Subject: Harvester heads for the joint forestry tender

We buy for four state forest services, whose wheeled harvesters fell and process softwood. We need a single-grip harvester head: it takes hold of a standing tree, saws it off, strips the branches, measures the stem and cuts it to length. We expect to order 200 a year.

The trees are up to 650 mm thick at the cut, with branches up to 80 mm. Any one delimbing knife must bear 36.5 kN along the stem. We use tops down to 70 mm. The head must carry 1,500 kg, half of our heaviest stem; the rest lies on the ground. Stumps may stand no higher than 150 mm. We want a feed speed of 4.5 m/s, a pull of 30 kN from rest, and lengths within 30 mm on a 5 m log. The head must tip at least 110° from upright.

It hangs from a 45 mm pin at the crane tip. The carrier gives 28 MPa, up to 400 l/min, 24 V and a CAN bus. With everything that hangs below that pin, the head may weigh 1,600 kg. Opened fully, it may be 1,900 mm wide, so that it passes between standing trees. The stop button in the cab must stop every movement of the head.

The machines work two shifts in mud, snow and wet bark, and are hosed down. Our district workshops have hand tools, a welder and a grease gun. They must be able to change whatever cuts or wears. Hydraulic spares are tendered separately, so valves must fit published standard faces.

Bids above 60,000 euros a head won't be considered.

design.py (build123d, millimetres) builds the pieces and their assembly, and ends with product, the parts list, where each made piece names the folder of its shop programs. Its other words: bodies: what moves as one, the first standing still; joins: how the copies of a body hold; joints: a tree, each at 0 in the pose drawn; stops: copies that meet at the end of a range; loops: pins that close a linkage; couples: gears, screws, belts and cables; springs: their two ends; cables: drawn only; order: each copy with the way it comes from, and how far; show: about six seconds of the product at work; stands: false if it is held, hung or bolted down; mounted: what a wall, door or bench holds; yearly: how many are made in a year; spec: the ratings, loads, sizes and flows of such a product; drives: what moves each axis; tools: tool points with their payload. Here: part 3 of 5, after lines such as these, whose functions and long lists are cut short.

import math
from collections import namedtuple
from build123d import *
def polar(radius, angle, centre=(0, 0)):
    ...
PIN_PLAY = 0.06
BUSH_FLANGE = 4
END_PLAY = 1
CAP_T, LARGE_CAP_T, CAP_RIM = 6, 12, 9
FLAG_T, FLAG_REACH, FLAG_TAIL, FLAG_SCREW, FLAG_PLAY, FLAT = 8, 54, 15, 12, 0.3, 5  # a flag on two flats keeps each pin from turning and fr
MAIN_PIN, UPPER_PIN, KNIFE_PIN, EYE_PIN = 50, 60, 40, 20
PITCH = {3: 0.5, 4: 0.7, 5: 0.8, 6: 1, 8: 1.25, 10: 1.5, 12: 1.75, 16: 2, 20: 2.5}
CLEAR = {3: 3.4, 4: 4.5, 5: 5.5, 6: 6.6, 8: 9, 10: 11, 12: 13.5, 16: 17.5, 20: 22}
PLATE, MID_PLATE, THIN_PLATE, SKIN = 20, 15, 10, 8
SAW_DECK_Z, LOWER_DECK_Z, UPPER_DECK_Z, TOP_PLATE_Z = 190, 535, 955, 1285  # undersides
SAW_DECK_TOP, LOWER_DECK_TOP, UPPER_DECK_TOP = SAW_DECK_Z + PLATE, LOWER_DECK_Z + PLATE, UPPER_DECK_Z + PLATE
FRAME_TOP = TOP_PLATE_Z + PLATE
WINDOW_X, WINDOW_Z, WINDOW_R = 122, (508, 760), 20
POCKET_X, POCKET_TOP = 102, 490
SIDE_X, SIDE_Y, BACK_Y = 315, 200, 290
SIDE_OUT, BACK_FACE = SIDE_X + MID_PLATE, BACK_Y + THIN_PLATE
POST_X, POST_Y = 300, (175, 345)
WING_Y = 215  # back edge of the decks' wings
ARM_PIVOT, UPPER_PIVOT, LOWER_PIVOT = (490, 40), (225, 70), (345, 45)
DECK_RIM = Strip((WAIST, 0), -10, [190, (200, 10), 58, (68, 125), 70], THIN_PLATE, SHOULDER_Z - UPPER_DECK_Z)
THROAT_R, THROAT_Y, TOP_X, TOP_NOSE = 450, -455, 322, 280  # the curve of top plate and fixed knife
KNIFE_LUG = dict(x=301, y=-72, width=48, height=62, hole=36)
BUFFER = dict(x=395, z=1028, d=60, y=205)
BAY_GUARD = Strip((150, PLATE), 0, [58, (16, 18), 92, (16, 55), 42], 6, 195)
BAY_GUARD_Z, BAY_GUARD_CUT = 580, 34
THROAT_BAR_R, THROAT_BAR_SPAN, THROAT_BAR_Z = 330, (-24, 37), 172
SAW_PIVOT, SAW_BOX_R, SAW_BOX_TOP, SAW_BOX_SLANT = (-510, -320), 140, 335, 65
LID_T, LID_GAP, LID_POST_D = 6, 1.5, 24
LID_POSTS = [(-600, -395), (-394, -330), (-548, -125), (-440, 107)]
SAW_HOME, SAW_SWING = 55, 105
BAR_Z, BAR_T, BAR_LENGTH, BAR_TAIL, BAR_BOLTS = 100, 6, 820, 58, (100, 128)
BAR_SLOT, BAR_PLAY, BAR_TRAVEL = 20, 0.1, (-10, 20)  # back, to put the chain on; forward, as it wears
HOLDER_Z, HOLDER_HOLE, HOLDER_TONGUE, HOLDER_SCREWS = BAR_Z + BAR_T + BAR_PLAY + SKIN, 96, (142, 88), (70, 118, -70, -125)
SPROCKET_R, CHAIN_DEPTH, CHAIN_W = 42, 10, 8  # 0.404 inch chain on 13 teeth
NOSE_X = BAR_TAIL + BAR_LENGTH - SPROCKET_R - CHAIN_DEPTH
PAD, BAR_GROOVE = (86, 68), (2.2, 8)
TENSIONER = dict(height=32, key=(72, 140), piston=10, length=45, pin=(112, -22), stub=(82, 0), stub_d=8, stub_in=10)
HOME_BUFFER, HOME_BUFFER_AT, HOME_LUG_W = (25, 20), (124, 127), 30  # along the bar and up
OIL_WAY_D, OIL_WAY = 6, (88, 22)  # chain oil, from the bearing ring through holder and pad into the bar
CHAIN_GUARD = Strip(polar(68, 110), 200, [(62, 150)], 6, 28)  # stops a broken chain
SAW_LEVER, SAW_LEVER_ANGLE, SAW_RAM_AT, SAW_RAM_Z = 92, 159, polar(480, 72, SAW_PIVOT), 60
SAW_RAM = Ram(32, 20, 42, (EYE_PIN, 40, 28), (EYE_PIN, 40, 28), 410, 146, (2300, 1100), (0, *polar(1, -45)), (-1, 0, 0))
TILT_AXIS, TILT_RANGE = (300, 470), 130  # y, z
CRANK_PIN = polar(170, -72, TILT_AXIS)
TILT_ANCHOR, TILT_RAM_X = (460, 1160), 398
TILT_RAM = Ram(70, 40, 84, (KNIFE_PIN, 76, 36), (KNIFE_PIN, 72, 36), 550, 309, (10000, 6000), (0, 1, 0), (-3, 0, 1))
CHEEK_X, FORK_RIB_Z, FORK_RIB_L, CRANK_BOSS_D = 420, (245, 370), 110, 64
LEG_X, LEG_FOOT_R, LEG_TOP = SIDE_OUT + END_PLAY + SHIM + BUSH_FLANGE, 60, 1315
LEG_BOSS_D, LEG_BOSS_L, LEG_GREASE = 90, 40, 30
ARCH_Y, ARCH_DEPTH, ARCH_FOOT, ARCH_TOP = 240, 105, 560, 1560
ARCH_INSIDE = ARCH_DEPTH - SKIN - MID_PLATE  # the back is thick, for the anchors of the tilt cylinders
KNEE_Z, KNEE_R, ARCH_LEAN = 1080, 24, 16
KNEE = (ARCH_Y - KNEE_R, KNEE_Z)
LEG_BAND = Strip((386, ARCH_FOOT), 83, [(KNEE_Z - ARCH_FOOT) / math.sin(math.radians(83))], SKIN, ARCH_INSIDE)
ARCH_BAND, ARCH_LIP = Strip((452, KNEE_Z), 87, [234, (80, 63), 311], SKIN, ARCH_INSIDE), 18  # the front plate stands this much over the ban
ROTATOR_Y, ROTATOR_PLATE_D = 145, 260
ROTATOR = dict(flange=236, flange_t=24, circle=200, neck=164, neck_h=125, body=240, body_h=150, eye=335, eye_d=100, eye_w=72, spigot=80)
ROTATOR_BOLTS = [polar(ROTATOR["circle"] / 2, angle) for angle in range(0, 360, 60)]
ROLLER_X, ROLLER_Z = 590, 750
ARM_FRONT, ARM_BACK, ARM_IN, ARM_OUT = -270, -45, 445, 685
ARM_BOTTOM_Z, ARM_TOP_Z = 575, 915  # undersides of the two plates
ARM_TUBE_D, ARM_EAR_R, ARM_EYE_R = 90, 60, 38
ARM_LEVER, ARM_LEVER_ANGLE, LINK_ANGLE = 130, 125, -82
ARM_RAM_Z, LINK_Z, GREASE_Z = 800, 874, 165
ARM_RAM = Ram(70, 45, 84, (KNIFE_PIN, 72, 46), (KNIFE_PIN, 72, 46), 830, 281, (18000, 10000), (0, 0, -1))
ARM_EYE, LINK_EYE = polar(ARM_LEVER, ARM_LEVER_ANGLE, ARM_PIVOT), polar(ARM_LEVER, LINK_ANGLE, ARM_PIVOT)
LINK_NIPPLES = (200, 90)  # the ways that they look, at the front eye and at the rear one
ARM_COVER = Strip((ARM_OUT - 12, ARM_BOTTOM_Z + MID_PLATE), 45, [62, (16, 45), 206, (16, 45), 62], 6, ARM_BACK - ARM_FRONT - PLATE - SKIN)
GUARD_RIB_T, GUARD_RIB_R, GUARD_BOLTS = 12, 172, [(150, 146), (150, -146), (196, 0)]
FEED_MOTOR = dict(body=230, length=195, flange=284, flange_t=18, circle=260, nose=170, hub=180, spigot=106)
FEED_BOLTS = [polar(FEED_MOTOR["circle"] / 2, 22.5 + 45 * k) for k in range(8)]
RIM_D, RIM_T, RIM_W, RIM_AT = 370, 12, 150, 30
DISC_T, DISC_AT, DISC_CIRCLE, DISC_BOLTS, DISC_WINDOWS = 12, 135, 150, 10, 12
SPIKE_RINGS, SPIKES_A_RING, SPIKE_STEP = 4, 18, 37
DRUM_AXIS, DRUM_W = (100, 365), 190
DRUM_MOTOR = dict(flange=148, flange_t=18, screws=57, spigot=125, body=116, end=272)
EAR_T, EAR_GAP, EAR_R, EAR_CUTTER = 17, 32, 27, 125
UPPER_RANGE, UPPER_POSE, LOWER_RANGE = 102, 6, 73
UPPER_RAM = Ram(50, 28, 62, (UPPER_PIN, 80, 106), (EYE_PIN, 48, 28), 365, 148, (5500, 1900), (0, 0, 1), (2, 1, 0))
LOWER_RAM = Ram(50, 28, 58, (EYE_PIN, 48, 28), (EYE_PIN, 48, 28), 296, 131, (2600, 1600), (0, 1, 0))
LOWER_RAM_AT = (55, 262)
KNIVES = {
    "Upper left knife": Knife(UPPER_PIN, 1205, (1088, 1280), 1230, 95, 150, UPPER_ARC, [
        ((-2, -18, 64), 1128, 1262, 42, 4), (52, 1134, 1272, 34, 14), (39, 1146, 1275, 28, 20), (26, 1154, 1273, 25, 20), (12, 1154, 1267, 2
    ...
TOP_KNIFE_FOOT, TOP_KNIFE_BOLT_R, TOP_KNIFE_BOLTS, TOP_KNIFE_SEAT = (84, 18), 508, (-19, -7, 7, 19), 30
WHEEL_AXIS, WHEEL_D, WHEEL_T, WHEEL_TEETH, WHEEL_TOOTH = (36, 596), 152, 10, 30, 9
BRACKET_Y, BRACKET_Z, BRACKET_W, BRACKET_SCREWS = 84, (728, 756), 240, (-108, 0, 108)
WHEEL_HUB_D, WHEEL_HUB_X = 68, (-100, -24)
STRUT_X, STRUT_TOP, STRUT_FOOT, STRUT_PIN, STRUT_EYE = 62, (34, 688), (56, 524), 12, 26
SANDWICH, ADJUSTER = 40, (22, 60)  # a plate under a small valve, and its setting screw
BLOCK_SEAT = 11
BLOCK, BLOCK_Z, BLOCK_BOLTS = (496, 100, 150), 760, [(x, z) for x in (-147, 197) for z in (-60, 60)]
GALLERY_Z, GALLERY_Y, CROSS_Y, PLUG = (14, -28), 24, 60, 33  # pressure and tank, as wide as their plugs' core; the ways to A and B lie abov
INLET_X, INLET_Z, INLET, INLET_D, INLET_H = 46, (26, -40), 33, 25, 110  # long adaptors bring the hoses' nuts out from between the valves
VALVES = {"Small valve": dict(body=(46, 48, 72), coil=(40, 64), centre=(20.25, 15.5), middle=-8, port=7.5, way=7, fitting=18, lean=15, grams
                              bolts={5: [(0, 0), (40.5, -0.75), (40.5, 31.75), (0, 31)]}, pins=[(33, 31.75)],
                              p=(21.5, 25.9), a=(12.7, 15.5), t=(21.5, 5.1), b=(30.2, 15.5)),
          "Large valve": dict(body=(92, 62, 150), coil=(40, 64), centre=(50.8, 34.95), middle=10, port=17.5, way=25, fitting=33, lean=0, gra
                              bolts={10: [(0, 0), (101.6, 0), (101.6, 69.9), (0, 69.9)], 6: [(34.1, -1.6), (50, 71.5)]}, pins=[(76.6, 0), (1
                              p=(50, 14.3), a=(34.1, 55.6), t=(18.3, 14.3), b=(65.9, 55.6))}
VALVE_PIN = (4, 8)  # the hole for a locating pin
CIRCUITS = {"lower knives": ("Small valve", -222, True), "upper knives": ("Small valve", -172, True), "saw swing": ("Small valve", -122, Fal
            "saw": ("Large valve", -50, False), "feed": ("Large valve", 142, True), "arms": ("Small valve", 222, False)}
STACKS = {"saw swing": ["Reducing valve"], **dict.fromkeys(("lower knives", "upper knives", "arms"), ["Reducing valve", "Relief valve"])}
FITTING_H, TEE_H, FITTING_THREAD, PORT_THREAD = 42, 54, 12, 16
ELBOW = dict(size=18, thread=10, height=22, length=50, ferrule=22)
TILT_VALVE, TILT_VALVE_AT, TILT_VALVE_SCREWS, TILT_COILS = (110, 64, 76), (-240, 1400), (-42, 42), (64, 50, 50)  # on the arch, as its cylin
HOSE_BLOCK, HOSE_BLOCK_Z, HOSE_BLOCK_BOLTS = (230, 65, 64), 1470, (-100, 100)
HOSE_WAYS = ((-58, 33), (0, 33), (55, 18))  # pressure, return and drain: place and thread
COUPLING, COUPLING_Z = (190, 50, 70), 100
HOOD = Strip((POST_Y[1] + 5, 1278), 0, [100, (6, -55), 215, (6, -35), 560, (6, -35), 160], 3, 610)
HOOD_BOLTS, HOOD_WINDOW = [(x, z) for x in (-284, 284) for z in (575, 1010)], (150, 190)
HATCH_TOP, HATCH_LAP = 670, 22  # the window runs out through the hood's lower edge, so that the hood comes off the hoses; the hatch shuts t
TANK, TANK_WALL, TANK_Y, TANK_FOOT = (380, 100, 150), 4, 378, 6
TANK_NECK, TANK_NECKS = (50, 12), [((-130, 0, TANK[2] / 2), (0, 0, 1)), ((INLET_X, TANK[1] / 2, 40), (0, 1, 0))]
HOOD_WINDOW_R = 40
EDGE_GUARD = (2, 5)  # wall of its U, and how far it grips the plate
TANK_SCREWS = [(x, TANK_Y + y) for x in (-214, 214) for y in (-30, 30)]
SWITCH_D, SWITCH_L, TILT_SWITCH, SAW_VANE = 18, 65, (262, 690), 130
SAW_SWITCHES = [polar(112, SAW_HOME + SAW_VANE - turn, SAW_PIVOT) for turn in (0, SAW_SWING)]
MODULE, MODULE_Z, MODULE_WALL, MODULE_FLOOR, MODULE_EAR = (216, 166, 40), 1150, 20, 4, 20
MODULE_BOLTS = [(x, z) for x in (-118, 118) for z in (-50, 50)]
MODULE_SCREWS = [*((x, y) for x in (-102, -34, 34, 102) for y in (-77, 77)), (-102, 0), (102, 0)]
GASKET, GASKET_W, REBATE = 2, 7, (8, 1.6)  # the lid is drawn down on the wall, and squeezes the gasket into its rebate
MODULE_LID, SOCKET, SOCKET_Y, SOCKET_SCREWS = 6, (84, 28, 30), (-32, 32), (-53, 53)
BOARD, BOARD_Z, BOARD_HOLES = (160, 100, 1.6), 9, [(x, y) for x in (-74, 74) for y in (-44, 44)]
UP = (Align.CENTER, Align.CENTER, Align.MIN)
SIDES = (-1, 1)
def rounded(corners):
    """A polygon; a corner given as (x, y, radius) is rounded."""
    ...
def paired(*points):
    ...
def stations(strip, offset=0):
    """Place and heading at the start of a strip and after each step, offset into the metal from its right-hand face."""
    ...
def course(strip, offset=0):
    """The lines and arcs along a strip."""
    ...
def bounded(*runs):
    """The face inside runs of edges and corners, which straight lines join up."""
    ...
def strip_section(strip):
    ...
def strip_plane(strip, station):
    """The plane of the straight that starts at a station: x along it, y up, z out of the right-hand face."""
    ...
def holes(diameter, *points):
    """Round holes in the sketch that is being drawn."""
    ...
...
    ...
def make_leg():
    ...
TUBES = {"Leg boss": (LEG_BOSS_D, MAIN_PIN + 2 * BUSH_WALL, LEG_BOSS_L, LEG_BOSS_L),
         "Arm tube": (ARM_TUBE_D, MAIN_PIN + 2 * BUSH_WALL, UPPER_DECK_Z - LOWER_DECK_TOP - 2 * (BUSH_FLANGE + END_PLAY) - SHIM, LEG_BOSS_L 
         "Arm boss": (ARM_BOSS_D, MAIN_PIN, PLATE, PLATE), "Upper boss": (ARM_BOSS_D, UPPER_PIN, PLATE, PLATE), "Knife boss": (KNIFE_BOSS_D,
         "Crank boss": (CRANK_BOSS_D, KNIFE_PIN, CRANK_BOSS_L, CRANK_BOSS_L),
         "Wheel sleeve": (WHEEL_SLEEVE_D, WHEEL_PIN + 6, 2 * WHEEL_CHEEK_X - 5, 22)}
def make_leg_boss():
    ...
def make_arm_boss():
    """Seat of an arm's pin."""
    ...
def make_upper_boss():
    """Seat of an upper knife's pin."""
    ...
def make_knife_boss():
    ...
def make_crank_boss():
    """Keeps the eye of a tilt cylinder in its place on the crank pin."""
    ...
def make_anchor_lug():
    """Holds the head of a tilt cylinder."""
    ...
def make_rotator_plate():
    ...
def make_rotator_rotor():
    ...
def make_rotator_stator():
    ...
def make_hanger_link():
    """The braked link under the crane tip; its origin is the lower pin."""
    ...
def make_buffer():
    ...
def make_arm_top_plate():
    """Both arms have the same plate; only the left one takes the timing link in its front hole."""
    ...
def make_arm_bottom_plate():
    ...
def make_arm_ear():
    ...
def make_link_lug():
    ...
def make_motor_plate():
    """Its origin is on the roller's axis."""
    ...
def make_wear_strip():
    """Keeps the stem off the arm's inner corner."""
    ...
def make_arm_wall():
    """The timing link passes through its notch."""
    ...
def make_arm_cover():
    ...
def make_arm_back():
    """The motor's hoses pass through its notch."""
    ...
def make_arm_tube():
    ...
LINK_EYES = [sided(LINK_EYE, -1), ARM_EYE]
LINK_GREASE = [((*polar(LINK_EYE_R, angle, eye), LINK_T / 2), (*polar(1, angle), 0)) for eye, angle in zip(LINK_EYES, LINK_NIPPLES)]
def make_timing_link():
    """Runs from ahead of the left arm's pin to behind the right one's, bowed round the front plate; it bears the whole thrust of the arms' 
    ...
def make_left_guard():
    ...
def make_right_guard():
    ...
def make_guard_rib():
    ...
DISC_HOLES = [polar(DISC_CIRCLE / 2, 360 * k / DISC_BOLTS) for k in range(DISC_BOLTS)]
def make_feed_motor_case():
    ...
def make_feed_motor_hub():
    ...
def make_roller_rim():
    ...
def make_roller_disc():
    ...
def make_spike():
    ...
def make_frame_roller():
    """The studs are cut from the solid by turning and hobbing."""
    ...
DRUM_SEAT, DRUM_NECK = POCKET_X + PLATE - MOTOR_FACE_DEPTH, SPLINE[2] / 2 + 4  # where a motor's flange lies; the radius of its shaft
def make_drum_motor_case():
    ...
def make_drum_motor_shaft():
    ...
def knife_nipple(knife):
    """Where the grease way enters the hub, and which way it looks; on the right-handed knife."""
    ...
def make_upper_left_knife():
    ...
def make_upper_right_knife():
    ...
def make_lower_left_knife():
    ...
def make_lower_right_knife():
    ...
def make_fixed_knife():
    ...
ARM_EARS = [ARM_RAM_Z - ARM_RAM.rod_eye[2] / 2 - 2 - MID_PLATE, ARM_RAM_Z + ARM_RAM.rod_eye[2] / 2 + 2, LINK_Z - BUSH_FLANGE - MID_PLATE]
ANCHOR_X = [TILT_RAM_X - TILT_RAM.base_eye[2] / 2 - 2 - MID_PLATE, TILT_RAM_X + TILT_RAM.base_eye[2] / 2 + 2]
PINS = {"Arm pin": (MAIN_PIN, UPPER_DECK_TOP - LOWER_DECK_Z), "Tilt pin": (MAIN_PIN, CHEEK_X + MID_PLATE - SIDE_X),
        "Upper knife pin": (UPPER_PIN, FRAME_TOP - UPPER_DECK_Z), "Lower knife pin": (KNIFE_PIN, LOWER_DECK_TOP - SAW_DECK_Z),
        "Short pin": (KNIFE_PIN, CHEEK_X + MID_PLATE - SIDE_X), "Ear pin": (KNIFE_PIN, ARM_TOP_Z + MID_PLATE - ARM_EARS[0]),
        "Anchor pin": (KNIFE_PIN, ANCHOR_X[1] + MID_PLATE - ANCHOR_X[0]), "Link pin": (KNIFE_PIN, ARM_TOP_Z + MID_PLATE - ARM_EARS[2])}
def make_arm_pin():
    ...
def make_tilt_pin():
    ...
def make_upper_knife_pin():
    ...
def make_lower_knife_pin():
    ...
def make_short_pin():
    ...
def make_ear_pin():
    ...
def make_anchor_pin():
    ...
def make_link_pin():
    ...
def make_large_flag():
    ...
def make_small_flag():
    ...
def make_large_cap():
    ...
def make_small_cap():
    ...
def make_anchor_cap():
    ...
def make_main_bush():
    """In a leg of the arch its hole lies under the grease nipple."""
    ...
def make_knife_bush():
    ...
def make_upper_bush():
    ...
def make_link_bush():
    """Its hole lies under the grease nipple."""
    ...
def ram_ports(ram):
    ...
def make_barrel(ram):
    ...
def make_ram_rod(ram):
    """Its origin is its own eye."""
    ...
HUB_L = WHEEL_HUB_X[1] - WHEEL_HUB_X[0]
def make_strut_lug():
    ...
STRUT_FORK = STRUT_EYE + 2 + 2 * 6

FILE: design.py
def make_saw_bar():
    back, forward = BAR_TRAVEL
    with BuildPart() as bar:
        with BuildSketch():
            add(rounded([(BAR_TAIL, -SPROCKET_R + 8), (BAR_TAIL + 30, -SPROCKET_R), (NOSE_X, -SPROCKET_R), (NOSE_X, SPROCKET_R), (BAR_TAIL + 30, SPROCKET_R), (BAR_TAIL, SPROCKET_R - 8)]))
            with Locations((NOSE_X, 0)):
                Circle(SPROCKET_R - 4)
            SlotOverall(2 * (TENSIONER["key"][1] - back), BAR_SLOT, mode=Mode.SUBTRACT)
            holes(TENSIONER["piston"] - 2 + PIN_PLAY, TENSIONER["pin"])
        extrude(amount=BAR_T)
        with Locations((NOSE_X, 0, BAR_T / 2)):
            Cylinder(SPROCKET_R + 1, BAR_GROOVE[0], mode=Mode.SUBTRACT)
            Cylinder(12, BAR_T)
        with Locations(*((NOSE_X / 2, side * SPROCKET_R, BAR_T / 2) for side in SIDES)):
            Box(NOSE_X, 2 * BAR_GROOVE[1], BAR_GROOVE[0], mode=Mode.SUBTRACT)
        with Locations((*OIL_WAY, BAR_T / 2)):  # the oil hole, long enough for the bar to slide, and its way to the groove
            with Locations((-forward / 2, 0, 0)):
                Box(forward + OIL_WAY_D, OIL_WAY_D, BAR_T, align=UP, mode=Mode.SUBTRACT)
            Box(OIL_WAY_D, SPROCKET_R - OIL_WAY[1], 2, align=(Align.CENTER, Align.MIN, Align.CENTER), mode=Mode.SUBTRACT)
    return bar.part


def make_chain_guard():
    with BuildPart() as guard:
        extrude(strip_section(CHAIN_GUARD), CHAIN_GUARD.height)
    return guard.part


def make_nose_wheel():
    with BuildPart() as wheel:
        Cylinder(SPROCKET_R, 2, align=UP)
        Hole(12.05)
    return wheel.part


def make_saw_chain():
    with BuildPart() as chain:
        with BuildSketch():
            with Locations((NOSE_X / 2, 0)):
                SlotCenterToCenter(NOSE_X, 2 * (SPROCKET_R + CHAIN_DEPTH - 4))
                SlotCenterToCenter(NOSE_X, 2 * SPROCKET_R + 0.1, mode=Mode.SUBTRACT)
            for side in SIDES:
                with Locations(*((NOSE_X / 2 + 41 * k, side * (SPROCKET_R + CHAIN_DEPTH - 5)) for k in range(-9, 10))):
                    add(rounded([(-9 * side, 0), (9 * side, 0), (9 * side, 3 * side), (-9 * side, 5 * side)]))
        extrude(amount=CHAIN_W / 2, both=True)
        with Locations(*((NOSE_X / 2, side * (SPROCKET_R - 2), 0) for side in SIDES)):  # the drive links run in the bar's groove
            Box(NOSE_X - 2 * SPROCKET_R, BAR_GROOVE[1], BAR_GROOVE[0] - 0.2)
    return chain.part


# ================================================================ valve block, hose block, hood, oil tank and control module, all
# A drilling: where it starts, the way that it goes in, its diameter and depth, and its thread (size, pitch, depth).
Drilling = namedtuple("Drilling", "at way d depth thread", defaults=[None])


def port(at, way, size, d, depth):
    """A threaded port, and the oil way behind it."""
    pitch = 1.5 if size < 27 else 2
    return [Drilling(at, way, size - pitch, PORT_THREAD + 2 * pitch, (size, pitch, PORT_THREAD)), Drilling(at, way, d, depth)]


def on_face(kind, point):
    """The x and z on the block, about the valve's middle, of a point of the standard: its x runs up, and its y to the right as seen from behind."""
    x, y = VALVES[kind]["centre"]
    return y - point[1], point[0] - x


def valve_bolts(kind, size):
    return [on_face(kind, point) for point in VALVES[kind]["bolts"][size]]


def service_ports(circuit):
    """A under the block and B on top of it: place and outward way."""
    kind, x, _ = CIRCUITS[circuit]
    return [((x + on_face(kind, VALVES[kind]["a"])[0], CROSS_Y, side * BLOCK[2] / 2), (0, 0, side)) for side in SIDES]


def valve_block_drillings():
    face, inward = BLOCK[1], (0, -1, 0)
    found = [Drilling((x, face, z), inward, d, depth) for x, z in BLOCK_BOLTS for d, depth in ((20, BLOCK_SEAT), (CLEAR[10], face + 1))]
    for z, inlet_z in zip(GALLERY_Z, INLET_Z):
        found += [Drilling((side * BLOCK[0] / 2, GALLERY_Y, z), (-side, 0, 0), PLUG - 2, BLOCK[0] / 2 + 2, (PLUG, 2, PORT_THREAD)) for side in SIDES]
        found += port((INLET_X, face, inlet_z), inward, INLET, INLET_D, face - GALLERY_Y)
    for circuit, (kind, x, _) in CIRCUITS.items():
        valve = VALVES[kind]

        def mouth(point):
            u, v = on_face(kind, point)
            return x + u, face, valve["middle"] + v

        found += [Drilling(mouth(point), inward, size - PITCH[size], size + 11, (size, PITCH[size], size + 8)) for size, points in valve["bolts"].items() for point in points]
        found += [Drilling(mouth(point), inward, *VALVE_PIN) for point in valve["pins"]]
        found += [Drilling(mouth(valve[key]), (0, *polar(1, 180 - side * valve["lean"])), valve["port"], face - GALLERY_Y) for key, side in (("p", 1), ("t", -1))]
        for key, (at, out) in zip("ab", service_ports(circuit)):
            found.append(Drilling(mouth(valve[key]), inward, valve["port"], face - CROSS_Y + 1))
            found += port(at, (0, 0, -out[2]), valve["fitting"], valve["way"], abs(at[2] - mouth(valve[key])[2]))
    return found


def flat_drill(diameter):
    """Counterbores and large holes are made with a flat-bottom drill."""
    return diameter == 20 or diameter > 25


def drill_all(drillings):
    tools = []
    for at, way, d, depth, thread in drillings:
        mouth = facing(Vector(at) - Vector(way) * 2, -Vector(way))
        tools.append(mouth * drilled(d, depth + 2, cone=not flat_drill(d)))
        if thread:
            tools.append(mouth * drilled(thread[0], thread[2] + 2, cone=False))
    add(tools, mode=Mode.SUBTRACT)


def make_valve_block():
    with BuildPart() as block:
        Box(*BLOCK, align=(Align.CENTER, Align.MIN, Align.CENTER))
        drill_all(valve_block_drillings())
    return block.part


def hose_block_drillings():
    """The crane's hoses come in at the back, those to the valve block leave downward."""
    _, depth, height = HOSE_BLOCK
    found = [Drilling((x, depth, 0), (0, -1, 0), CLEAR[12], depth + 1) for x in HOSE_BLOCK_BOLTS]
    for x, size in HOSE_WAYS:
        found += port((x, depth, 6), (0, -1, 0), size, size - 11, depth - 28) + port((x, 28, -height / 2), (0, 0, 1), size, size - 11, height / 2 + 6)
    return found


def make_hose_block():
    with BuildPart() as block:
        Box(*HOSE_BLOCK, align=(Align.CENTER, Align.MIN, Align.CENTER))
        drill_all(hose_block_drillings())
    return block.part


def valve_plugs(kind):
    """Where the leads of a valve's two coils plug in."""
    valve = VALVES[kind]
    height = valve["body"][1] / 2 + 2 if kind == "Small valve" else valve["body"][1] + 25
    return [(0, height + valve["coil"][0] / 2 + 22, side * 58) for side in (1, -1)]


def make_valve(kind):
    """Its face lies on y = 0. The large one carries a small pilot valve."""
    valve, pilot = VALVES[kind], VALVES["Small valve"]["body"]
    with BuildPart() as body:
        Box(*valve["body"], align=(Align.CENTER, Align.MIN, Align.CENTER))
        if kind == "Large valve":
            with Locations((0, valve["body"][1], 0)):
                Box(*pilot, align=(Align.CENTER, Align.MIN, Align.CENTER))
        for _, y, z in valve_plugs(kind):
            axis = y - valve["coil"][0] / 2 - 22
            rod(valve["coil"][0], (0, axis, 0), (0, axis, math.copysign(pilot[2] / 2 + valve["coil"][1], z)))
            with Locations((0, y, z)):
                Box(28, 30, 28, align=(Align.CENTER, Align.MAX, Align.CENTER))
        for size in valve["bolts"]:
            for x, z in valve_bolts(kind, size):
                rod(CLEAR[size], (x, 0, z), (x, valve["body"][1], z), Mode.SUBTRACT)
    return body.part


def make_pressure_valve():
    """An ISO 4401-03 sandwich plate; its setting screw looks up."""
    width, _, length = VALVES["Small valve"]["body"]
    with BuildPart() as body:
        Box(width, SANDWICH, length, align=(Align.CENTER, Align.MIN, Align.CENTER))
        rod(ADJUSTER[0], (0, SANDWICH / 2, 0), (0, SANDWICH / 2, length / 2 + ADJUSTER[1]))
        for x, z in valve_bolts("Small valve", 5):
            rod(CLEAR[5], (x, 0, z), (x, SANDWICH, z), Mode.SUBTRACT)
    return body.part


def make_tilt_valve():
    """Its back lies on y = 0; a steel cap covers its three coils."""
    with BuildPart() as valve:
        Box(*TILT_VALVE, align=(Align.CENTER, Align.MIN, Align.CENTER))
        with Locations((0, TILT_VALVE[1], 0)):
            Box(*TILT_COILS, align=(Align.CENTER, Align.MIN, Align.CENTER))
        for x in TILT_VALVE_SCREWS:
            rod(CLEAR[10], (x, 0, 0), (x, TILT_VALVE[1], 0), Mode.SUBTRACT)
    return valve.part


def make_elbow():
    """A swivel elbow with the ferrule of its hose, which runs along x."""
    e = ELBOW
    with BuildPart() as elbow:
        with BuildSketch():
            RegularPolygon((e["size"] + 4) / 2, 6, major_radius=False)
        extrude(amount=7)
        rod(e["size"], (0, 0, -e["thread"]), (0, 0, e["height"] + e["size"] / 2))
        rod(e["size"] - 4, (0, 0, e["height"]), (e["size"], 0, e["height"]))
        rod(e["ferrule"], (e["size"], 0, e["height"]), (e["length"], 0, e["height"]))
    return elbow.part


def make_fitting(size, branches=(), length=FITTING_H):
    """A port adaptor with the ferrule of its hose; a tee has branches along x, and with two of them its top is shut; a long one has a nut at its far end."""
    length = TEE_H if branches else length
    with BuildPart() as fitting:
        for z in [0, length - 20][:1 + (length > TEE_H)]:
            with BuildSketch(level(z)):
                RegularPolygon((size + (13 if z else 5)) / 2, 6, major_radius=False)
            extrude(amount=20 if z else 10)
        rod(size, (0, 0, -FITTING_THREAD), (0, 0, length))
        for side in branches:
            rod(size - 2, (0, 0, TEE_H - size / 2 - 1), (side * size, 0, TEE_H - size / 2 - 1))
        rod(size - 10, (0, 0, -FITTING_THREAD), (0, 0, length - 5 * (len(branches) > 1)), Mode.SUBTRACT)
        for side in branches:
            rod(size - 11, (0, 0, TEE_H - size / 2 - 1), (side * size, 0, TEE_H - size / 2 - 1), Mode.SUBTRACT)
    return fitting.part


def make_plug():
    with BuildPart() as plug:
        revolve(turned((0, -FITTING_THREAD), (PLUG / 2, -FITTING_THREAD), (PLUG / 2, 0), (PLUG / 2 + 2.5, 0), (PLUG / 2 + 2.5, 4), (0, 4)))
        with BuildSketch(level(4)):
            RegularPolygon(6, 6, major_radius=False)
        extrude(amount=-7, mode=Mode.SUBTRACT)
    return plug.part


COUPLING_WAYS = ((-70, 18), (-22, 40), (22, 40), (70, 24))  # place and diameter


def make_coupling():
    """The quick coupling for the crane's hoses and cable."""
    with BuildPart() as coupling:
        Box(*COUPLING, align=(Align.CENTER, Align.MIN, Align.CENTER))
        for x, diameter in COUPLING_WAYS:
            rod(diameter, (x, 0, -14), (x, COUPLING[1] + 25, -14))
        for side in SIDES:
            rod(CLEAR[10], (side * 35, 0, 22), (side * 35, COUPLING[1], 22), Mode.SUBTRACT)
    return coupling.part


def make_hood():
    """Drawn in y and z."""
    top = stations(HOOD)[4][0][1]
    with BuildPart() as hood:
        extrude(strip_section(HOOD), HOOD.height)
        with BuildSketch(strip_plane(HOOD, 4)):
            with Locations(*((top - z, HOOD.height / 2 + x) for x, z in HOOD_BOLTS)):
                Circle(CLEAR[12] / 2)
            with Locations((top - BLOCK_Z, HOOD.height / 2 + INLET_X)):
                RectangleRounded(*HOOD_WINDOW[::-1], HOOD_WINDOW_R)
        extrude(amount=-HOOD.t, mode=Mode.SUBTRACT)
        with Locations((HOOD_Y, BLOCK_Z, HOOD.height / 2 + INLET_X)):
            Box(HOOD_Y, BLOCK_Z, HOOD_WINDOW[0], align=(Align.CENTER, Align.MAX, Align.CENTER), mode=Mode.SUBTRACT)
    return hood.part


def make_hood_hatch():
    """Lies on the hood, under its two lower bolts."""
    (x, z), half = HOOD_BOLTS[2], HOOD_WINDOW[0] / 2 + HATCH_LAP
    with BuildPart() as plate:
        with BuildSketch():
            with Locations((0, z)):
                RectangleRounded(2 * x + 36, 2 * HATCH_LAP, 10)
            add(rounded([(INLET_X - half, z), (INLET_X + half, z), (INLET_X + half, HATCH_TOP, 10), (INLET_X - half, HATCH_TOP, 10)]))
            holes(CLEAR[12], *paired((x, z)))
        extrude(amount=HOOD.t)
    return plate.part


def make_edge_guard(window, radius, t):
    """A rubber U round a window that hoses and leads pass; the plate lies on z = 0."""
    wall, grip = EDGE_GUARD
    with BuildPart() as guard:
        for z, height, beyond in ((-wall, wall, grip), (0, t, 0), (t, wall, grip)):
            with BuildSketch(level(z)):
                RectangleRounded(*(size + 2 * beyond for size in window), radius + beyond)
                RectangleRounded(*(size - 2 * wall for size in window), radius - wall, mode=Mode.SUBTRACT)
            extrude(amount=height)
    return guard.part


def make_hood_grommet():
    """Lines the top and the sides of the hood's window, and stands on the hatch."""
    width, height = HOOD_WINDOW
    with BuildPart() as guard:
        with Locations((0, height / 2)):
            add(make_edge_guard((width, 2 * height), HOOD_WINDOW_R, HOOD.t))
        split(bisect_by=upright(BLOCK_Z - HATCH_TOP))
    return guard.part


def make_hood_cheek():
    edge, front = course(HOOD, HOOD.t), HOOD.start[0]
    with BuildPart() as plate:
        with BuildSketch():
            add(bounded(edge, (front + 20, (edge[-1] @ 1).Y, 10), (front, 520, 50)))
        extrude(amount=HOOD.t)
    return plate.part

def make_tank_tube():
    length, depth, height = TANK
    with BuildPart() as tube:
        with BuildSketch(Plane.YZ):
            RectangleRounded(depth, height, 2 * TANK_WALL)
            RectangleRounded(depth - 2 * TANK_WALL, height - 2 * TANK_WALL, TANK_WALL, mode=Mode.SUBTRACT)
        extrude(amount=length / 2, both=True)
        cut(drilled(PLUG + 1, 2 * TANK_WALL), *(facing(*neck) for neck in TANK_NECKS))
    return tube.part


def make_tank_end():
    with BuildPart() as plate:
        with BuildSketch():
            RectangleRounded(TANK[1] - TANK_WALL, TANK[2] - TANK_WALL, 6)
        extrude(amount=TANK_WALL)
    return plate.part


def make_tank_neck():
    with BuildPart() as neck:
        with BuildSketch():
            Circle(TANK_NECK[0] / 2)
            holes(PLUG, (0, 0))
        extrude(amount=TANK_NECK[1])
    return neck.part


def make_tank_foot():
    with BuildPart() as plate:
        with BuildSketch():
            RectangleRounded(2 * TANK_SCREWS[-1][0] + 36, TANK[1], 10)
            holes(CLEAR[10], *((x, y - TANK_Y) for x, y in TANK_SCREWS))
        extrude(amount=TANK_FOOT)
    return plate.part


def make_neck_part(diameter, height, pipe):
    """What screws into the tank: the filler cap, or the pump with its suction pipe."""
    with BuildPart() as part:
        Cylinder(diameter / 2, height, align=UP)
        chamfer(part.edges().sort_by(Axis.Z)[-1], 3)
        rod(PLUG, (0, 0, -FITTING_THREAD), (0, 0, 0))
        rod(8, (0, 0, -pipe), (0, 0, 0))
    return part.part


MODULE_POCKET = (MODULE[0] - 2 * MODULE_WALL, MODULE[1] - 2 * MODULE_WALL, 8)
MODULE_REBATE = (*(size + 2 * REBATE[0] for size in MODULE_POCKET[:2]), MODULE_POCKET[2] + REBATE[0])
BOARD_BOSS = 10


def make_module_case():
    """Lies on its back."""
    length, width, height = MODULE
    with BuildPart() as case:
        Box(length + 2 * MODULE_EAR, width, 2 * MODULE_FLOOR, align=UP)
        Box(length, width, height, align=UP)
        with BuildSketch(level(BOARD_Z)):
            RectangleRounded(*MODULE_POCKET)
        extrude(amount=height, mode=Mode.SUBTRACT)
        with BuildSketch(level(MODULE_FLOOR)):  # the board lies on the ledges at both ends of this
            RectangleRounded(2 * BOARD_HOLES[-1][0] - BOARD_BOSS, *MODULE_POCKET[1:])
        extrude(amount=height, mode=Mode.SUBTRACT)
        with BuildSketch(level(height)):
            RectangleRounded(*MODULE_REBATE)
        extrude(amount=-REBATE[1], mode=Mode.SUBTRACT)
        drill_all(module_drillings())
    return case.part


def module_drillings():
    down = (0, 0, -1)
    return [*(Drilling((x, y, 2 * MODULE_FLOOR), down, CLEAR[6], 12) for x, y in MODULE_BOLTS),
            *(Drilling((x, y, MODULE[2]), down, 4.2, 15, (5, PITCH[5], 12)) for x, y in MODULE_SCREWS),
            *(Drilling((x, y, BOARD_Z), down, 2.5, 6.6, (3, PITCH[3], 5.4)) for x, y in BOARD_HOLES)]


def make_module_lid():
    with BuildPart() as lid:
        with BuildSketch():
            RectangleRounded(*MODULE[:2], 3)
            with Locations(*((0, y) for y in SOCKET_Y)):
                RectangleRounded(SOCKET[0] + 0.6, SOCKET[1] + 0.6, 4, mode=Mode.SUBTRACT)
            holes(CLEAR[5], *MODULE_SCREWS)
            holes(5, *((x, y) for x in SOCKET_SCREWS for y in SOCKET_Y))
        extrude(amount=MODULE_LID)
    return lid.part


def make_module_gasket():
    with BuildPart() as gasket:
        with BuildSketch():
            RectangleRounded(*MODULE_REBATE)
            RectangleRounded(*(size - 2 * GASKET_W for size in MODULE_REBATE[:2]), MODULE_REBATE[2] - GASKET_W, mode=Mode.SUBTRACT)
        extrude(amount=GASKET)
    return gasket.part


def make_module_socket():
    """A keyed bulkhead socket with the harness's plug in it; its flange lies on z = 0."""
    with BuildPart() as socket:
        with BuildSketch(level(-MODULE_LID)):
            RectangleRounded(*SOCKET[:2], 4)
        extrude(amount=MODULE_LID + SOCKET[2])
        with BuildSketch():
            RectangleRounded(2 * SOCKET_SCREWS[1] + 16, SOCKET[1] + 12, 6)
            holes(CLEAR[5], *((x, 0) for x in SOCKET_SCREWS))
        extrude(amount=5)
    return socket.part


def make_control_board():
    with BuildPart() as board:
        with BuildSketch():
            Rectangle(*BOARD[:2])
            holes(3.2, *BOARD_HOLES)
        extrude(amount=BOARD[2])
    return board.part


# ================================================================ standard parts
HEX_HEAD = {8: (13, 5.3), 10: (16, 6.4), 12: (18, 7.5), 16: (24, 10)}


def make_hex_bolt(size, length):
    """ISO 4017."""
    across, height = HEX_HEAD[size]
    with BuildPart() as bolt:
        with BuildSketch():
            RegularPolygon(across / 2, 6, major_radius=False)
        extrude(amount=height)
        rod(size, (0, 0, -length), (0, 0, 0))
    return bolt.part


def make_cap_screw(size, length, shoulder=None):
    """ISO 4762; with a shoulder (diameter, length) ISO 7379."""
    head, height = ((30, 14) if shoulder else ({3: 5.5, 5: 8.5, 6: 10, 10: 16, 12: 18, 16: 24}[size], size))
    with BuildPart() as screw:
        Cylinder(head / 2, height, align=UP)
        chamfer(screw.edges().filter_by(GeomType.CIRCLE).sort_by(Axis.Z)[-1], size / 12)
        rod(size, (0, 0, -length), (0, 0, 0))
        if shoulder:
            rod(shoulder[0] - 0.04, (0, 0, -shoulder[1]), (0, 0, 0))
        with BuildSketch(level(height)):
            RegularPolygon({3: 2.5, 5: 4, 6: 5, 10: 8, 12: 10, 16: 14}[size - 4 * bool(shoulder)] / 2, 6, major_radius=False)
        extrude(amount=-0.55 * height, mode=Mode.SUBTRACT)
    return screw.part


def make_sunk_screw(length):
    """ISO 10642 M8."""
    with BuildPart() as screw:
        revolve(turned((0, 0), (8.95, 0), (4, -4.95), (4, -length), (0, -length)))
        with BuildSketch():
            RegularPolygon(2.5, 6, major_radius=False)
        extrude(amount=-3, mode=Mode.SUBTRACT)
    return screw.part


def make_ring(inside, outside, width):
    with BuildPart() as ring:
        Cylinder(outside / 2, width, align=UP)
        Hole(inside / 2)
    return ring.part


def make_clip(groove):
    """DIN 6799."""
    outside, t = {9: (18.5, 1.1), 12: (23, 1.3)}[groove]
    with BuildPart() as clip:
        with BuildSketch():
            Circle(outside / 2)
            holes(groove, (0, 0))
            Rectangle(outside, 0.85 * groove, align=(Align.MIN, Align.CENTER), mode=Mode.SUBTRACT)
        extrude(amount=t)
    return clip.part


def make_threaded_part(size, inside, across, nut, body, length):
    """A nipple or switch: a thread below z = 0, a hexagon on it, and a round body above."""
    with BuildPart() as part:
        with BuildSketch():
            RegularPolygon(across / 2, 6, major_radius=False)
        extrude(amount=nut)
        rod(size, (0, 0, -inside), (0, 0, 0))
        rod(body, (0, 0, 0), (0, 0, length))
    return part.part


# ================================================================ where everything lies
X, Y, Z = Vector(1, 0, 0), Vector(0, 1, 0), Vector(0, 0, 1)
TURNED_OVER = Rot(180, 0, 0)
ROLLER_AT = [Location(Plane((side * ROLLER_X, ARM_FRONT, ROLLER_Z), x_dir=X, z_dir=-Y)) for side in SIDES]
GUARD_AT = [ROLLER_AT[0] * Rot(0, 0, 180), ROLLER_AT[1]]
DRUM_AT = [Location(Plane((0, *DRUM_AXIS), x_dir=Z, z_dir=side * X)) for side in SIDES]
SAW_AT = Pos(*SAW_PIVOT) * Rot(0, 0, SAW_HOME)
ROTATOR_AT = Pos(0, ROTATOR_Y, ARCH_TOP)
HANGER_AT = ROTATOR_AT * Pos(0, 0, ROTATOR["eye"])
COUPLING_AT = HANGER_AT * Pos(0, 48, COUPLING_Z - 22)
BLOCK_AT = Pos(0, BACK_FACE, BLOCK_Z)
LEAN_AT = Pos(0, *KNEE) * Rot(ARCH_LEAN, 0, 0) * Pos(0, -KNEE[0], -KNEE[1])  # takes what is drawn on an upright arch onto its leaning top
HOSE_BLOCK_AT = LEAN_AT * Pos(0, ARCH_Y + ARCH_DEPTH, HOSE_BLOCK_Z)
TILT_VALVE_PLACE = LEAN_AT * Pos(TILT_VALVE_AT[0], ARCH_Y + ARCH_DEPTH, TILT_VALVE_AT[1])
HOME_LUG_AT = SAW_AT * Location(upright(HOLDER_TONGUE[1] / 2 + HOME_BUFFER[1] + MID_PLATE))
MODULE_AT = Location(Plane((0, BACK_FACE, MODULE_Z), x_dir=-X, z_dir=Y))
SOCKET_AT = [MODULE_AT * Pos(0, y, MODULE[2] + MODULE_LID) for y in SOCKET_Y]
TANK_AT = Pos(0, TANK_Y, SAW_DECK_TOP + TANK_FOOT + TANK[2] / 2)
NECK_AT = [TANK_AT * facing(*neck) for neck in TANK_NECKS]
HUB_AT = Location(Plane((WHEEL_HUB_X[0], *WHEEL_AXIS), x_dir=Y, z_dir=X))
AXLE_AT = HUB_AT * Pos(0, 0, HUB_L)
STRUT_WAY = Vector(0, STRUT_FOOT[0] - STRUT_TOP[0], STRUT_FOOT[1] - STRUT_TOP[1]).normalized()
STRUT_AT = [Location(Plane((STRUT_X, *point), x_dir=X, z_dir=way)) for point, way in ((STRUT_TOP, STRUT_WAY), (STRUT_FOOT, -STRUT_WAY))]
STRUT_PLATES = [STRUT_X - STRUT_FORK / 2, STRUT_X + STRUT_FORK / 2 - 6]
SPIKES = [Pos(0, 0, RIM_AT + RIM_W / 2 + SPIKE_STEP * (ring - (SPIKE_RINGS - 1) / 2)) * Rot(0, 0, 360 * (k + ring % 2 / 2) / SPIKES_A_RING) * Pos(RIM_D / 2, 0, 0) * Rot(0, 90, 0)
          for k in range(SPIKES_A_RING) for ring in range(SPIKE_RINGS)]
KNIFE_AT = {name: Pos(*sided(UPPER_PIVOT if "Upper" in name else LOWER_PIVOT, knife.hand), knife.parting) * Rot(0, 0, -UPPER_POSE * (name == "Upper left knife"))
            for name, knife in KNIVES.items()}
LEG_BOSS_AT = [Location(Plane((side * LEG_X, *TILT_AXIS), x_dir=Y, z_dir=side * X)) for side in SIDES]
VALVE_AT = {circuit: BLOCK_AT * Pos(x, BLOCK[1] + SANDWICH * len(STACKS.get(circuit, ())), VALVES[kind]["middle"]) for circuit, (kind, x, _) in CIRCUITS.items()}
SWITCH_AT = [facing((SIDE_X, *TILT_SWITCH), -X), *(Pos(x, y, SAW_DECK_TOP) for x, y in SAW_SWITCHES)]

# Each cylinder: its kind, its two eyes, the way of their pins, and the bodies that they are pinned to.
Seat = namedtuple("Seat", "kind ram base eye axis on works")
CYLINDERS = {
    "arm": Seat("Arm", ARM_RAM, Vector(*sided(ARM_EYE, -1), ARM_RAM_Z), Vector(*ARM_EYE, ARM_RAM_Z), Z, "left arm", "right arm"),
    "saw": Seat("Saw", SAW_RAM, Vector(*SAW_RAM_AT, SAW_RAM_Z), Vector(*SAW_EYE, SAW_RAM_Z), -Z, "frame", "saw")}
for side, hand in zip(SIDES, ("left", "right")):
    upper, lower = KNIVES[f"Upper {hand} knife"], KNIVES[f"Lower {hand} knife"]
    CYLINDERS[f"{hand} tilt"] = Seat("Tilt", TILT_RAM, Vector(side * TILT_RAM_X, *TILT_ANCHOR), Vector(side * TILT_RAM_X, *CRANK_PIN), X, "tilt frame", "frame")
    CYLINDERS[f"upper {hand}"] = Seat("Upper", UPPER_RAM, Vector(*sided(UPPER_PIVOT, -side), upper.ram_z), Vector(*UPPER_EYES[side > 0], upper.ram_z), side * Z, "frame", f"upper {hand} knife")
    CYLINDERS[f"lower {hand}"] = Seat("Lower", LOWER_RAM, Vector(*sided(LOWER_RAM_AT, side), lower.ram_z), Vector(*sided(LOWER_EYE, side), lower.ram_z), side * Z, "frame", f"lower {hand} knife")


def ram_at(seat, point):
    return Location(Plane(point, x_dir=seat.eye - seat.base, z_dir=seat.axis))


def barrels(kind):
    return [ram_at(seat, seat.base) for seat in CYLINDERS.values() if seat.kind == kind]


def rods(kind):
    return [ram_at(seat, seat.eye) for seat in CYLINDERS.values() if seat.kind == kind]


def elbows(key):
    """The places of the elbows on a cylinder's two ports; they are turned alike on the left and on the right."""
    seat = CYLINDERS[key]
    way = Vector(*seat.ram.elbows[:2], math.copysign(seat.ram.elbows[2], seat.base.X))
    return [ram_at(seat, seat.base) * Location(Plane(port, x_dir=way, z_dir=seat.ram.ports)) for port in ram_ports(seat.ram)]


ELBOWED = [key for key, seat in CYLINDERS.items() if seat.ram.elbows]


def upright_pins(name, centre, z, way=Z):
    return [Location(Plane((*sided(centre, side), z), x_dir=(*sided(polar(1, TAILS[name]), side), 0), z_dir=way)) for side in SIDES]


def level_pins(name, x, centre):
    return [Location(Plane((side * x, *centre), x_dir=(0, *polar(1, TAILS[name])), z_dir=side * X)) for side in SIDES]


# Each pin: its plain end, with z toward its flag and x along the flag.
PIN_AT = {"Arm pin": upright_pins("Arm pin", ARM_PIVOT, LOWER_DECK_Z), "Tilt pin": level_pins("Tilt pin", SIDE_X, TILT_AXIS),
          "Upper knife pin": upright_pins("Upper knife pin", UPPER_PIVOT, UPPER_DECK_Z), "Lower knife pin": upright_pins("Lower knife pin", LOWER_PIVOT, SAW_DECK_Z),
          "Short pin": [*level_pins("Short pin", SIDE_X, CRANK_PIN), Location(Plane(HANGER_AT.position - X * PINS["Short pin"][1] / 2, x_dir=Z, z_dir=X))],
          "Ear pin": upright_pins("Ear pin", ARM_EYE, ARM_TOP_Z + MID_PLATE, -Z), "Anchor pin": level_pins("Anchor pin", ANCHOR_X[0], TILT_ANCHOR),
          "Link pin": upright_pins("Link pin", LINK_EYE, ARM_EARS[2])[:1]}
CAPS = {"Large cap": ("Arm pin", "Tilt pin", "Upper knife pin"), "Small cap": ("Lower knife pin", "Short pin", "Ear pin"), "Anchor cap": ("Anchor pin", "Link pin")}
PIN_BOLTS = {"Long pin bolt": CAPS["Large cap"], "Pin bolt": CAPS["Small cap"], "Anchor bolt": CAPS["Anchor cap"]}
FLAGS = {"Large flag": CAPS["Large cap"], "Small flag": CAPS["Small cap"] + CAPS["Anchor cap"]}


def pin_heads(names, lift=0, reach=0):
    """The places on the flatted ends of these pins, from the plate's face."""
    return [place * Pos(reach, 0, PINS[name][1] + lift) for name in names for place in PIN_AT[name]]


def shims(name, z):
    """The places of the shim packs on a pin, so far along it."""
    return [place * Pos(0, 0, z + END_PLAY / 2) for place in PIN_AT[name]]


def fittings(size, tee):
    return [BLOCK_AT * Location(Plane(at, x_dir=Y, z_dir=way)) for circuit, (kind, _, branched) in CIRCUITS.items()
            if VALVES[kind]["fitting"] == size and branched == tee for at, way in service_ports(circuit)]


def hose_block_ports(size, down):
    """At the back, or underneath; there the tees of pressure and return branch to the left and to the back, for the tilt valve."""
    return [HOSE_BLOCK_AT * (Location(Plane((x, 28, -HOSE_BLOCK[2] / 2), x_dir=-X if x else Y, z_dir=-Z)) if down else facing((x, HOSE_BLOCK[1], 6), Y))
            for x, thread in HOSE_WAYS if thread == size]


def valves(kind):
    return [VALVE_AT[circuit] for circuit in CIRCUITS if CIRCUITS[circuit][0] == kind]


def sandwiches(name):
    return [VALVE_AT[circuit] * Pos(0, SANDWICH * (stack.index(name) - len(stack)), 0) for circuit, stack in STACKS.items() if name in stack]


def valve_screws(size, plates=0):
    """The screws of one size, of the valves that stand on so many plates."""
    return [VALVE_AT[circuit] * facing((x, VALVES[kind]["body"][1], z), Y) for circuit, (kind, *_) in CIRCUITS.items()
            if size in VALVES[kind]["bolts"] and len(STACKS.get(circuit, ())) == plates for x, z in valve_bolts(kind, size)]


def ear_at(angle, z):
    return pair(Plane((*ARM_PIVOT, z), x_dir=(*polar(1, angle), 0), z_dir=Z), MID_PLATE)


def knife_nipples():
    return [KNIFE_AT[name] * facing(*(sided(v, knife.hand) for v in knife_nipple(knife))) for name, knife in KNIVES.items()]


def knife_bushes(pin):
    return [KNIFE_AT[name] * Pos(0, 0, z - knife.parting) * turn for name, knife in KNIVES.items() if knife.pin == pin for z, turn in zip(knife.hub, (TURNED_OVER, Rot()))]


ARM_TUBE_AT = [Pos(*sided(ARM_PIVOT, side), LOWER_DECK_TOP + END_PLAY + BUSH_FLANGE) * Rot(0, 0, 90 + side * 110) for side in SIDES]
LOWER_RAM_LUGS = [Plane((*sided(LOWER_RAM_AT, side), z), x_dir=side * X, z_dir=Z) for side, z in zip(SIDES, (KNIVES["Lower left knife"].ram_z, KNIVES["Lower right knife"].ram_z))]
EYE_SCREW_L = 50


def placed(piece, places):
    return [Location(place) * piece if isinstance(place, Plane) else place * piece for place in places]


if __name__ == "__main__":
    arm_ear, main_bush, nipple = make_arm_ear(), make_main_bush(), make_threaded_part(8, 5.5, 9, 3, 6.5, 10)
    assembly = Compound(children=[
        # ---- frame
        Location(level(0)) * make_saw_floor(),  # Saw floor-1
        Location(level(THIN_PLATE)) * make_saw_wall(),  # Saw wall-1
        Location(level(SAW_DECK_Z)) * make_saw_deck(),  # Saw deck-1
        Location(level(SAW_DECK_Z)) * make_saw_cheek(),  # Saw cheek-1
        Location(level(THROAT_BAR_Z)) * make_throat_bar(),  # Throat bar-1
        Location(upright(PLATE)) * make_front_plate(),  # Front plate-1
        Location(level(LOWER_DECK_Z)) * make_lower_deck(),  # Lower deck-1
        Location(level(UPPER_DECK_Z)) * make_upper_deck(),  # Upper deck-1
        Location(level(TOP_PLATE_Z)) * make_top_plate(),  # Top plate-1
        *placed(make_arm_boss(), [Pos(x, y, z) for z in (LOWER_DECK_Z, UPPER_DECK_Z) for x, y in paired(ARM_PIVOT)]),  # Arm boss
        *placed(make_upper_boss(), [Pos(x, y, UPPER_DECK_Z) for x, y in paired(UPPER_PIVOT)]),  # Upper boss
        *placed(make_knife_boss(), [Pos(x, y, z) for z in (SAW_DECK_Z, LOWER_DECK_Z) for x, y in paired(LOWER_PIVOT)]),  # Knife boss
        *placed(make_deck_rim(), pair(level(UPPER_DECK_Z), DECK_RIM.height)),  # Deck rim
        *placed(make_side_plate(), [sideways(-SIDE_OUT), sideways(SIDE_X)]),  # Side plate
        *placed(make_tilt_cheek(), [sideways(-CHEEK_X - MID_PLATE), sideways(CHEEK_X)]),  # Tilt cheek
        *placed(make_tilt_web(), pair(upright(WING_Y), MID_PLATE)),  # Tilt web
        *placed(make_fork_rib(), [Pos(x, WING_Y, z) for x in (-CHEEK_X, SIDE_OUT) for z in FORK_RIB_Z]),  # Fork rib
        *placed(make_crank_boss(), [facing((side * SIDE_OUT, *CRANK_PIN), side * X) for side in SIDES]),  # Crank boss
        Location(upright(BACK_FACE)) * make_lower_back_plate(),  # Lower back plate-1
        Location(upright(BACK_FACE)) * make_upper_back_plate(),  # Upper back plate-1
        *placed(make_post(), pair(sideways(POST_X), MID_PLATE)),  # Post
        *placed(make_motor_wall(), [turn * Location(sideways(POCKET_X)) for turn in (Pos(0, 0, 2 * DRUM_AXIS[1]) * Rot(0, 180, 0), Pos())]),  # Motor wall
        *placed(make_bay_wall(), pair(sideways(WINDOW_X), THIN_PLATE)),  # Bay wall
        Location(upright(BRACKET_Y + 2 * MID_PLATE)) * make_cross_bar(),  # Cross bar-1
        Location(sideways(-PLATE / 2)) * make_spine(),  # Spine-1
        Location(upright(BACK_FACE)) * make_spine_back(),  # Spine back-1
        *placed(make_tapped_ram_lug(), [lug.offset(-EAR_GAP / 2 - PLATE) for lug in LOWER_RAM_LUGS]),  # Tapped ram lug
        *placed(make_plain_ram_lug(), [lug.offset(EAR_GAP / 2) for lug in LOWER_RAM_LUGS]),  # Plain ram lug
        *placed(make_knife_lug(), pair(Plane((KNIFE_LUG["x"], KNIFE_LUG["y"], FRAME_TOP), x_dir=Y, z_dir=X), PLATE)),  # Knife lug
        *placed(make_buffer_bracket(), pair(upright(BUFFER["y"]), MID_PLATE)),  # Buffer bracket
        *placed(make_bay_guard(), pair(level(BAY_GUARD_Z), BAY_GUARD.height)),  # Bay guard
        *placed(make_strut_lug(), [sideways(x) for x in STRUT_PLATES]),  # Strut lug
        *placed(make_lid_post(), [Pos(x, y, SAW_DECK_TOP) for x, y in LID_POSTS]),  # Lid post
        Pos(*SAW_RAM_AT, SAW_DECK_Z) * TURNED_OVER * make_saw_anchor(),  # Saw anchor-1
        HOME_LUG_AT * make_home_lug(),  # Home lug-1
        HOME_LUG_AT * Pos(*HOME_BUFFER_AT, MID_PLATE) * make_home_buffer(),  # Home buffer-1
        *placed(make_hood_post(), [facing((x, BACK_FACE, z), Y) for x, z in HOOD_BOLTS]),  # Hood post
        Location(level(SAW_BOX_TOP - LID_T)) * make_saw_lid(),  # Saw lid-1
        *placed(make_sunk_screw(20), [Pos(x, y, SAW_BOX_TOP) for x, y in LID_POSTS]),  # Lid screw
        *placed(make_buffer(), [facing((side * BUFFER["x"], BUFFER["y"], BUFFER["z"]), Y) for side in SIDES]),  # Buffer
        *placed(make_hex_bolt(12, 30), [facing((side * BUFFER["x"], BUFFER["y"] - MID_PLATE, BUFFER["z"]), -Y) for side in SIDES]),  # Buffer bolt
        # ---- knives
        Pos(0, THROAT_Y, FRAME_TOP) * make_fixed_knife(),  # Fixed knife-1
        *placed(make_cap_screw(16, 35), [Pos(x, y, FRAME_TOP + TOP_KNIFE_FOOT[1] - 2) for x, y in TOP_KNIFE_HOLES]),  # Knife screw
        *placed(make_hex_bolt(16, 35), [facing((side * (KNIFE_LUG["x"] + PLATE), KNIFE_LUG["y"], FRAME_TOP + KNIFE_LUG["hole"]), side * X) for side in SIDES]),  # Side screw
        KNIFE_AT["Upper left knife"] * make_upper_left_knife(),  # Upper left knife-1
        KNIFE_AT["Upper right knife"] * make_upper_right_knife(),  # Upper right knife-1
        KNIFE_AT["Lower left knife"] * make_lower_left_knife(),  # Lower left knife-1
        KNIFE_AT["Lower right knife"] * make_lower_right_knife(),  # Lower right knife-1
        *placed(make_knife_bush(), knife_bushes(KNIFE_PIN)),  # Knife bush
        *placed(nipple, knife_nipples()),  # Grease nipple
        *placed(make_barrel(UPPER_RAM), barrels("Upper")),  # Upper barrel
        *placed(make_ram_rod(UPPER_RAM), rods("Upper")),  # Upper rod
        *placed(make_barrel(LOWER_RAM), barrels("Lower")),  # Lower barrel
        *placed(make_ram_rod(LOWER_RAM), rods("Lower")),  # Lower rod
        *placed(make_cap_screw(16, EYE_SCREW_L + 22, (EYE_PIN, EYE_SCREW_L)), [Pos(place.position + Z * (EYE_SCREW_L - EAR_GAP / 2)) for place in rods("Upper") + rods("Lower") + barrels("Lower")]),  # Eye screw
        # ---- tilt frame, rotator and link
        Location(sideways(-ARCH_W / 2)) * make_arch_front(),  # Arch front-1
        Location(sideways(-ARCH_W / 2)) * make_arch_back(),  # Arch back-1
        *placed(make_arch_band(), [LEAN_AT * place for place in pair(upright(ARCH_Y + SKIN + ARCH_INSIDE), ARCH_BAND.height)]),  # Arch band
        *placed(make_leg_band(), pair(Plane((LEG_BAND.start[0], 0, ARCH_FOOT), x_dir=Y, z_dir=X.rotate(Axis.Y, 90 - LEG_BAND.heading)).offset(-SKIN), SKIN)),  # Leg band
        LEAN_AT * Location(upright(ARCH_Y + SKIN + ARCH_INSIDE)) * make_arch_roof(),  # Arch roof-1
        *placed(make_leg(), pair(sideways(LEG_X), PLATE)),  # Leg
        *placed(make_leg_boss(), LEG_BOSS_AT),  # Leg boss
        *placed(make_anchor_lug(), [place for x in ANCHOR_X for place in (sideways(-x - MID_PLATE), sideways(x))]),  # Anchor lug
        ROTATOR_AT * Pos(0, 0, -PLATE) * make_rotator_plate(),  # Rotator plate-1
        *placed(main_bush, [boss * TURNED_OVER for boss in LEG_BOSS_AT]),  # Main bush
        *placed(make_barrel(TILT_RAM), barrels("Tilt")),  # Tilt barrel
        *placed(make_ram_rod(TILT_RAM), rods("Tilt")),  # Tilt rod
        ROTATOR_AT * make_rotator_rotor(),  # Rotator rotor-1
        ROTATOR_AT * make_rotator_stator(),  # Rotator stator-1
        *placed(make_cap_screw(16, 55), [ROTATOR_AT * Pos(x, y, ROTATOR["flange_t"]) for x, y in ROTATOR_BOLTS]),  # Rotator bolt
        HANGER_AT * make_hanger_link(),  # Hanger link-1
        COUPLING_AT * make_coupling(),  # Crane coupling-1
        *placed(make_cap_screw(10, 70), [COUPLING_AT * facing((side * 35, COUPLING[1], 22), Y) for side in SIDES]),  # Coupling screw
        # ---- roller arms
        *placed(make_arm_tube(), ARM_TUBE_AT),  # Arm tube
        *placed(make_arm_bottom_plate(), pair(level(ARM_BOTTOM_Z), MID_PLATE)),  # Arm bottom plate
        *placed(make_arm_top_plate(), pair(level(ARM_TOP_Z), MID_PLATE)),  # Arm top plate
        *placed(arm_ear, [place for z in ARM_EARS[:2] for place in ear_at(ARM_LEVER_ANGLE, z)]),  # Arm ear
        ear_at(ARM_LEVER_ANGLE, ARM_EARS[2])[1] * arm_ear,  # Arm ear-5
        ear_at(LINK_ANGLE, ARM_EARS[2])[0] * make_link_lug(),  # Link lug-1
        *placed(make_motor_plate(), pair(Plane((ROLLER_X, ARM_FRONT + PLATE, ROLLER_Z), x_dir=X, z_dir=-Y), PLATE)),  # Motor plate
        *placed(make_arm_wall(), pair(sideways(ARM_IN), THIN_PLATE)),  # Arm wall
        *placed(make_wear_strip(), pair(sideways(ARM_IN - PLATE), PLATE)),  # Wear strip
        *placed(make_arm_cover(), pair(upright(ARM_BACK - SKIN), ARM_COVER.height)),  # Arm cover
        *placed(make_arm_back(), pair(upright(ARM_BACK), SKIN)),  # Arm back
        *placed(main_bush, [end for tube in ARM_TUBE_AT for end in (tube * TURNED_OVER, tube * Pos(0, 0, TUBES["Arm tube"][2]))]),  # Main bush
        *placed(nipple, [tube * facing((ARM_TUBE_D / 2, 0, GREASE_Z), X) for tube in ARM_TUBE_AT]),  # Grease nipple
        GUARD_AT[0] * make_left_guard(),  # Left guard-1
        GUARD_AT[1] * make_right_guard(),  # Right guard-1
        *placed(make_guard_rib(), GUARD_AT),  # Guard rib
        *placed(make_hex_bolt(16, 30), [place * Pos(x, y, GUARD_RIB_T) for place in GUARD_AT for x, y in GUARD_BOLTS]),  # Guard bolt
        Location(level(LINK_Z)) * make_timing_link(),  # Timing link-1
        *placed(make_link_bush(), [Pos(*eye, LINK_Z) * Rot(0, 0, angle) * TURNED_OVER for eye, angle in zip(LINK_EYES, LINK_NIPPLES)]),  # Link bush
        *placed(make_barrel(ARM_RAM), barrels("Arm")),  # Arm barrel
        *placed(make_ram_rod(ARM_RAM), rods("Arm")),  # Arm rod
        # ---- feed rollers
        *placed(make_feed_motor_case(), ROLLER_AT),  # Feed motor case
        *placed(make_feed_motor_hub(), ROLLER_AT),  # Feed motor hub

        *placed(make_cap_screw(12, 35), [place * Pos(x, y, FEED_MOTOR["flange_t"]) for place in ROLLER_AT for x, y in FEED_BOLTS]),  # Feed motor screw
        *placed(make_roller_rim(), [place * Pos(0, 0, RIM_AT) for place in ROLLER_AT]),  # Roller rim
        *placed(make_roller_disc(), [place * Pos(0, 0, DISC_AT) for place in ROLLER_AT]),  # Roller disc
        *placed(make_spike(), [place * spike for place in ROLLER_AT for spike in SPIKES]),  # Spike
        *placed(make_cap_screw(16, 30), [place * Pos(x, y, DISC_AT + DISC_T) for place in ROLLER_AT for x, y in DISC_HOLES]),  # Roller screw
        DRUM_AT[1] * make_frame_roller(),  # Frame roller-1
        *placed(make_drum_motor_case(), DRUM_AT),  # Frame motor case
        *placed(make_drum_motor_shaft(), DRUM_AT),  # Frame motor shaft
        *placed(make_cap_screw(12, 35), [facing((side * (DRUM_SEAT + DRUM_MOTOR["flange_t"]), y, z), side * X) for side in SIDES for y, z in DRUM_SCREWS]),  # Frame motor screw
        # ---- pins
        *placed(make_upper_bush(), knife_bushes(UPPER_PIN)),  # Upper bush
        *placed(nipple, [boss * facing((LEG_BOSS_D / 2, 0, LEG_GREASE), X) for boss in LEG_BOSS_AT]),  # Grease nipple
        *placed(nipple, [Pos(0, 0, LINK_Z) * facing(*way) for way in LINK_GREASE]),  # Grease nipple
        *placed(make_arm_pin(), PIN_AT["Arm pin"]),  # Arm pin
        *placed(make_tilt_pin(), PIN_AT["Tilt pin"]),  # Tilt pin
        *placed(make_upper_knife_pin(), PIN_AT["Upper knife pin"]),  # Upper knife pin
        *placed(make_lower_knife_pin(), PIN_AT["Lower knife pin"]),  # Lower knife pin
        *placed(make_short_pin(), PIN_AT["Short pin"]),  # Short pin
        *placed(make_ear_pin(), PIN_AT["Ear pin"]),  # Ear pin
        *placed(make_anchor_pin(), PIN_AT["Anchor pin"]),  # Anchor pin
        *placed(make_link_pin(), PIN_AT["Link pin"]),  # Link pin
        *placed(make_large_flag(), pin_heads(FLAGS["Large flag"])),  # Large flag
        *placed(make_small_flag(), pin_heads(FLAGS["Small flag"])),  # Small flag
        *placed(make_hex_bolt(FLAG_SCREW, 20), pin_heads(PINS, FLAG_T, FLAG_REACH)),  # Flag screw
        *placed(make_large_cap(), pin_heads(CAPS["Large cap"], FLAG_T)),  # Large cap
        *placed(make_small_cap(), pin_heads(CAPS["Small cap"], FLAG_T)),  # Small cap
        *placed(make_anchor_cap(), pin_heads(CAPS["Anchor cap"], FLAG_T)),  # Anchor cap
        *placed(make_hex_bolt(16, 40), pin_heads(PIN_BOLTS["Long pin bolt"], FLAG_T + LARGE_CAP_T)),  # Long pin bolt
        *placed(make_hex_bolt(16, 35), pin_heads(PIN_BOLTS["Pin bolt"], FLAG_T + CAP_T)),  # Pin bolt
        *placed(make_hex_bolt(12, 25), pin_heads(PIN_BOLTS["Anchor bolt"], FLAG_T + CAP_T)),  # Anchor bolt
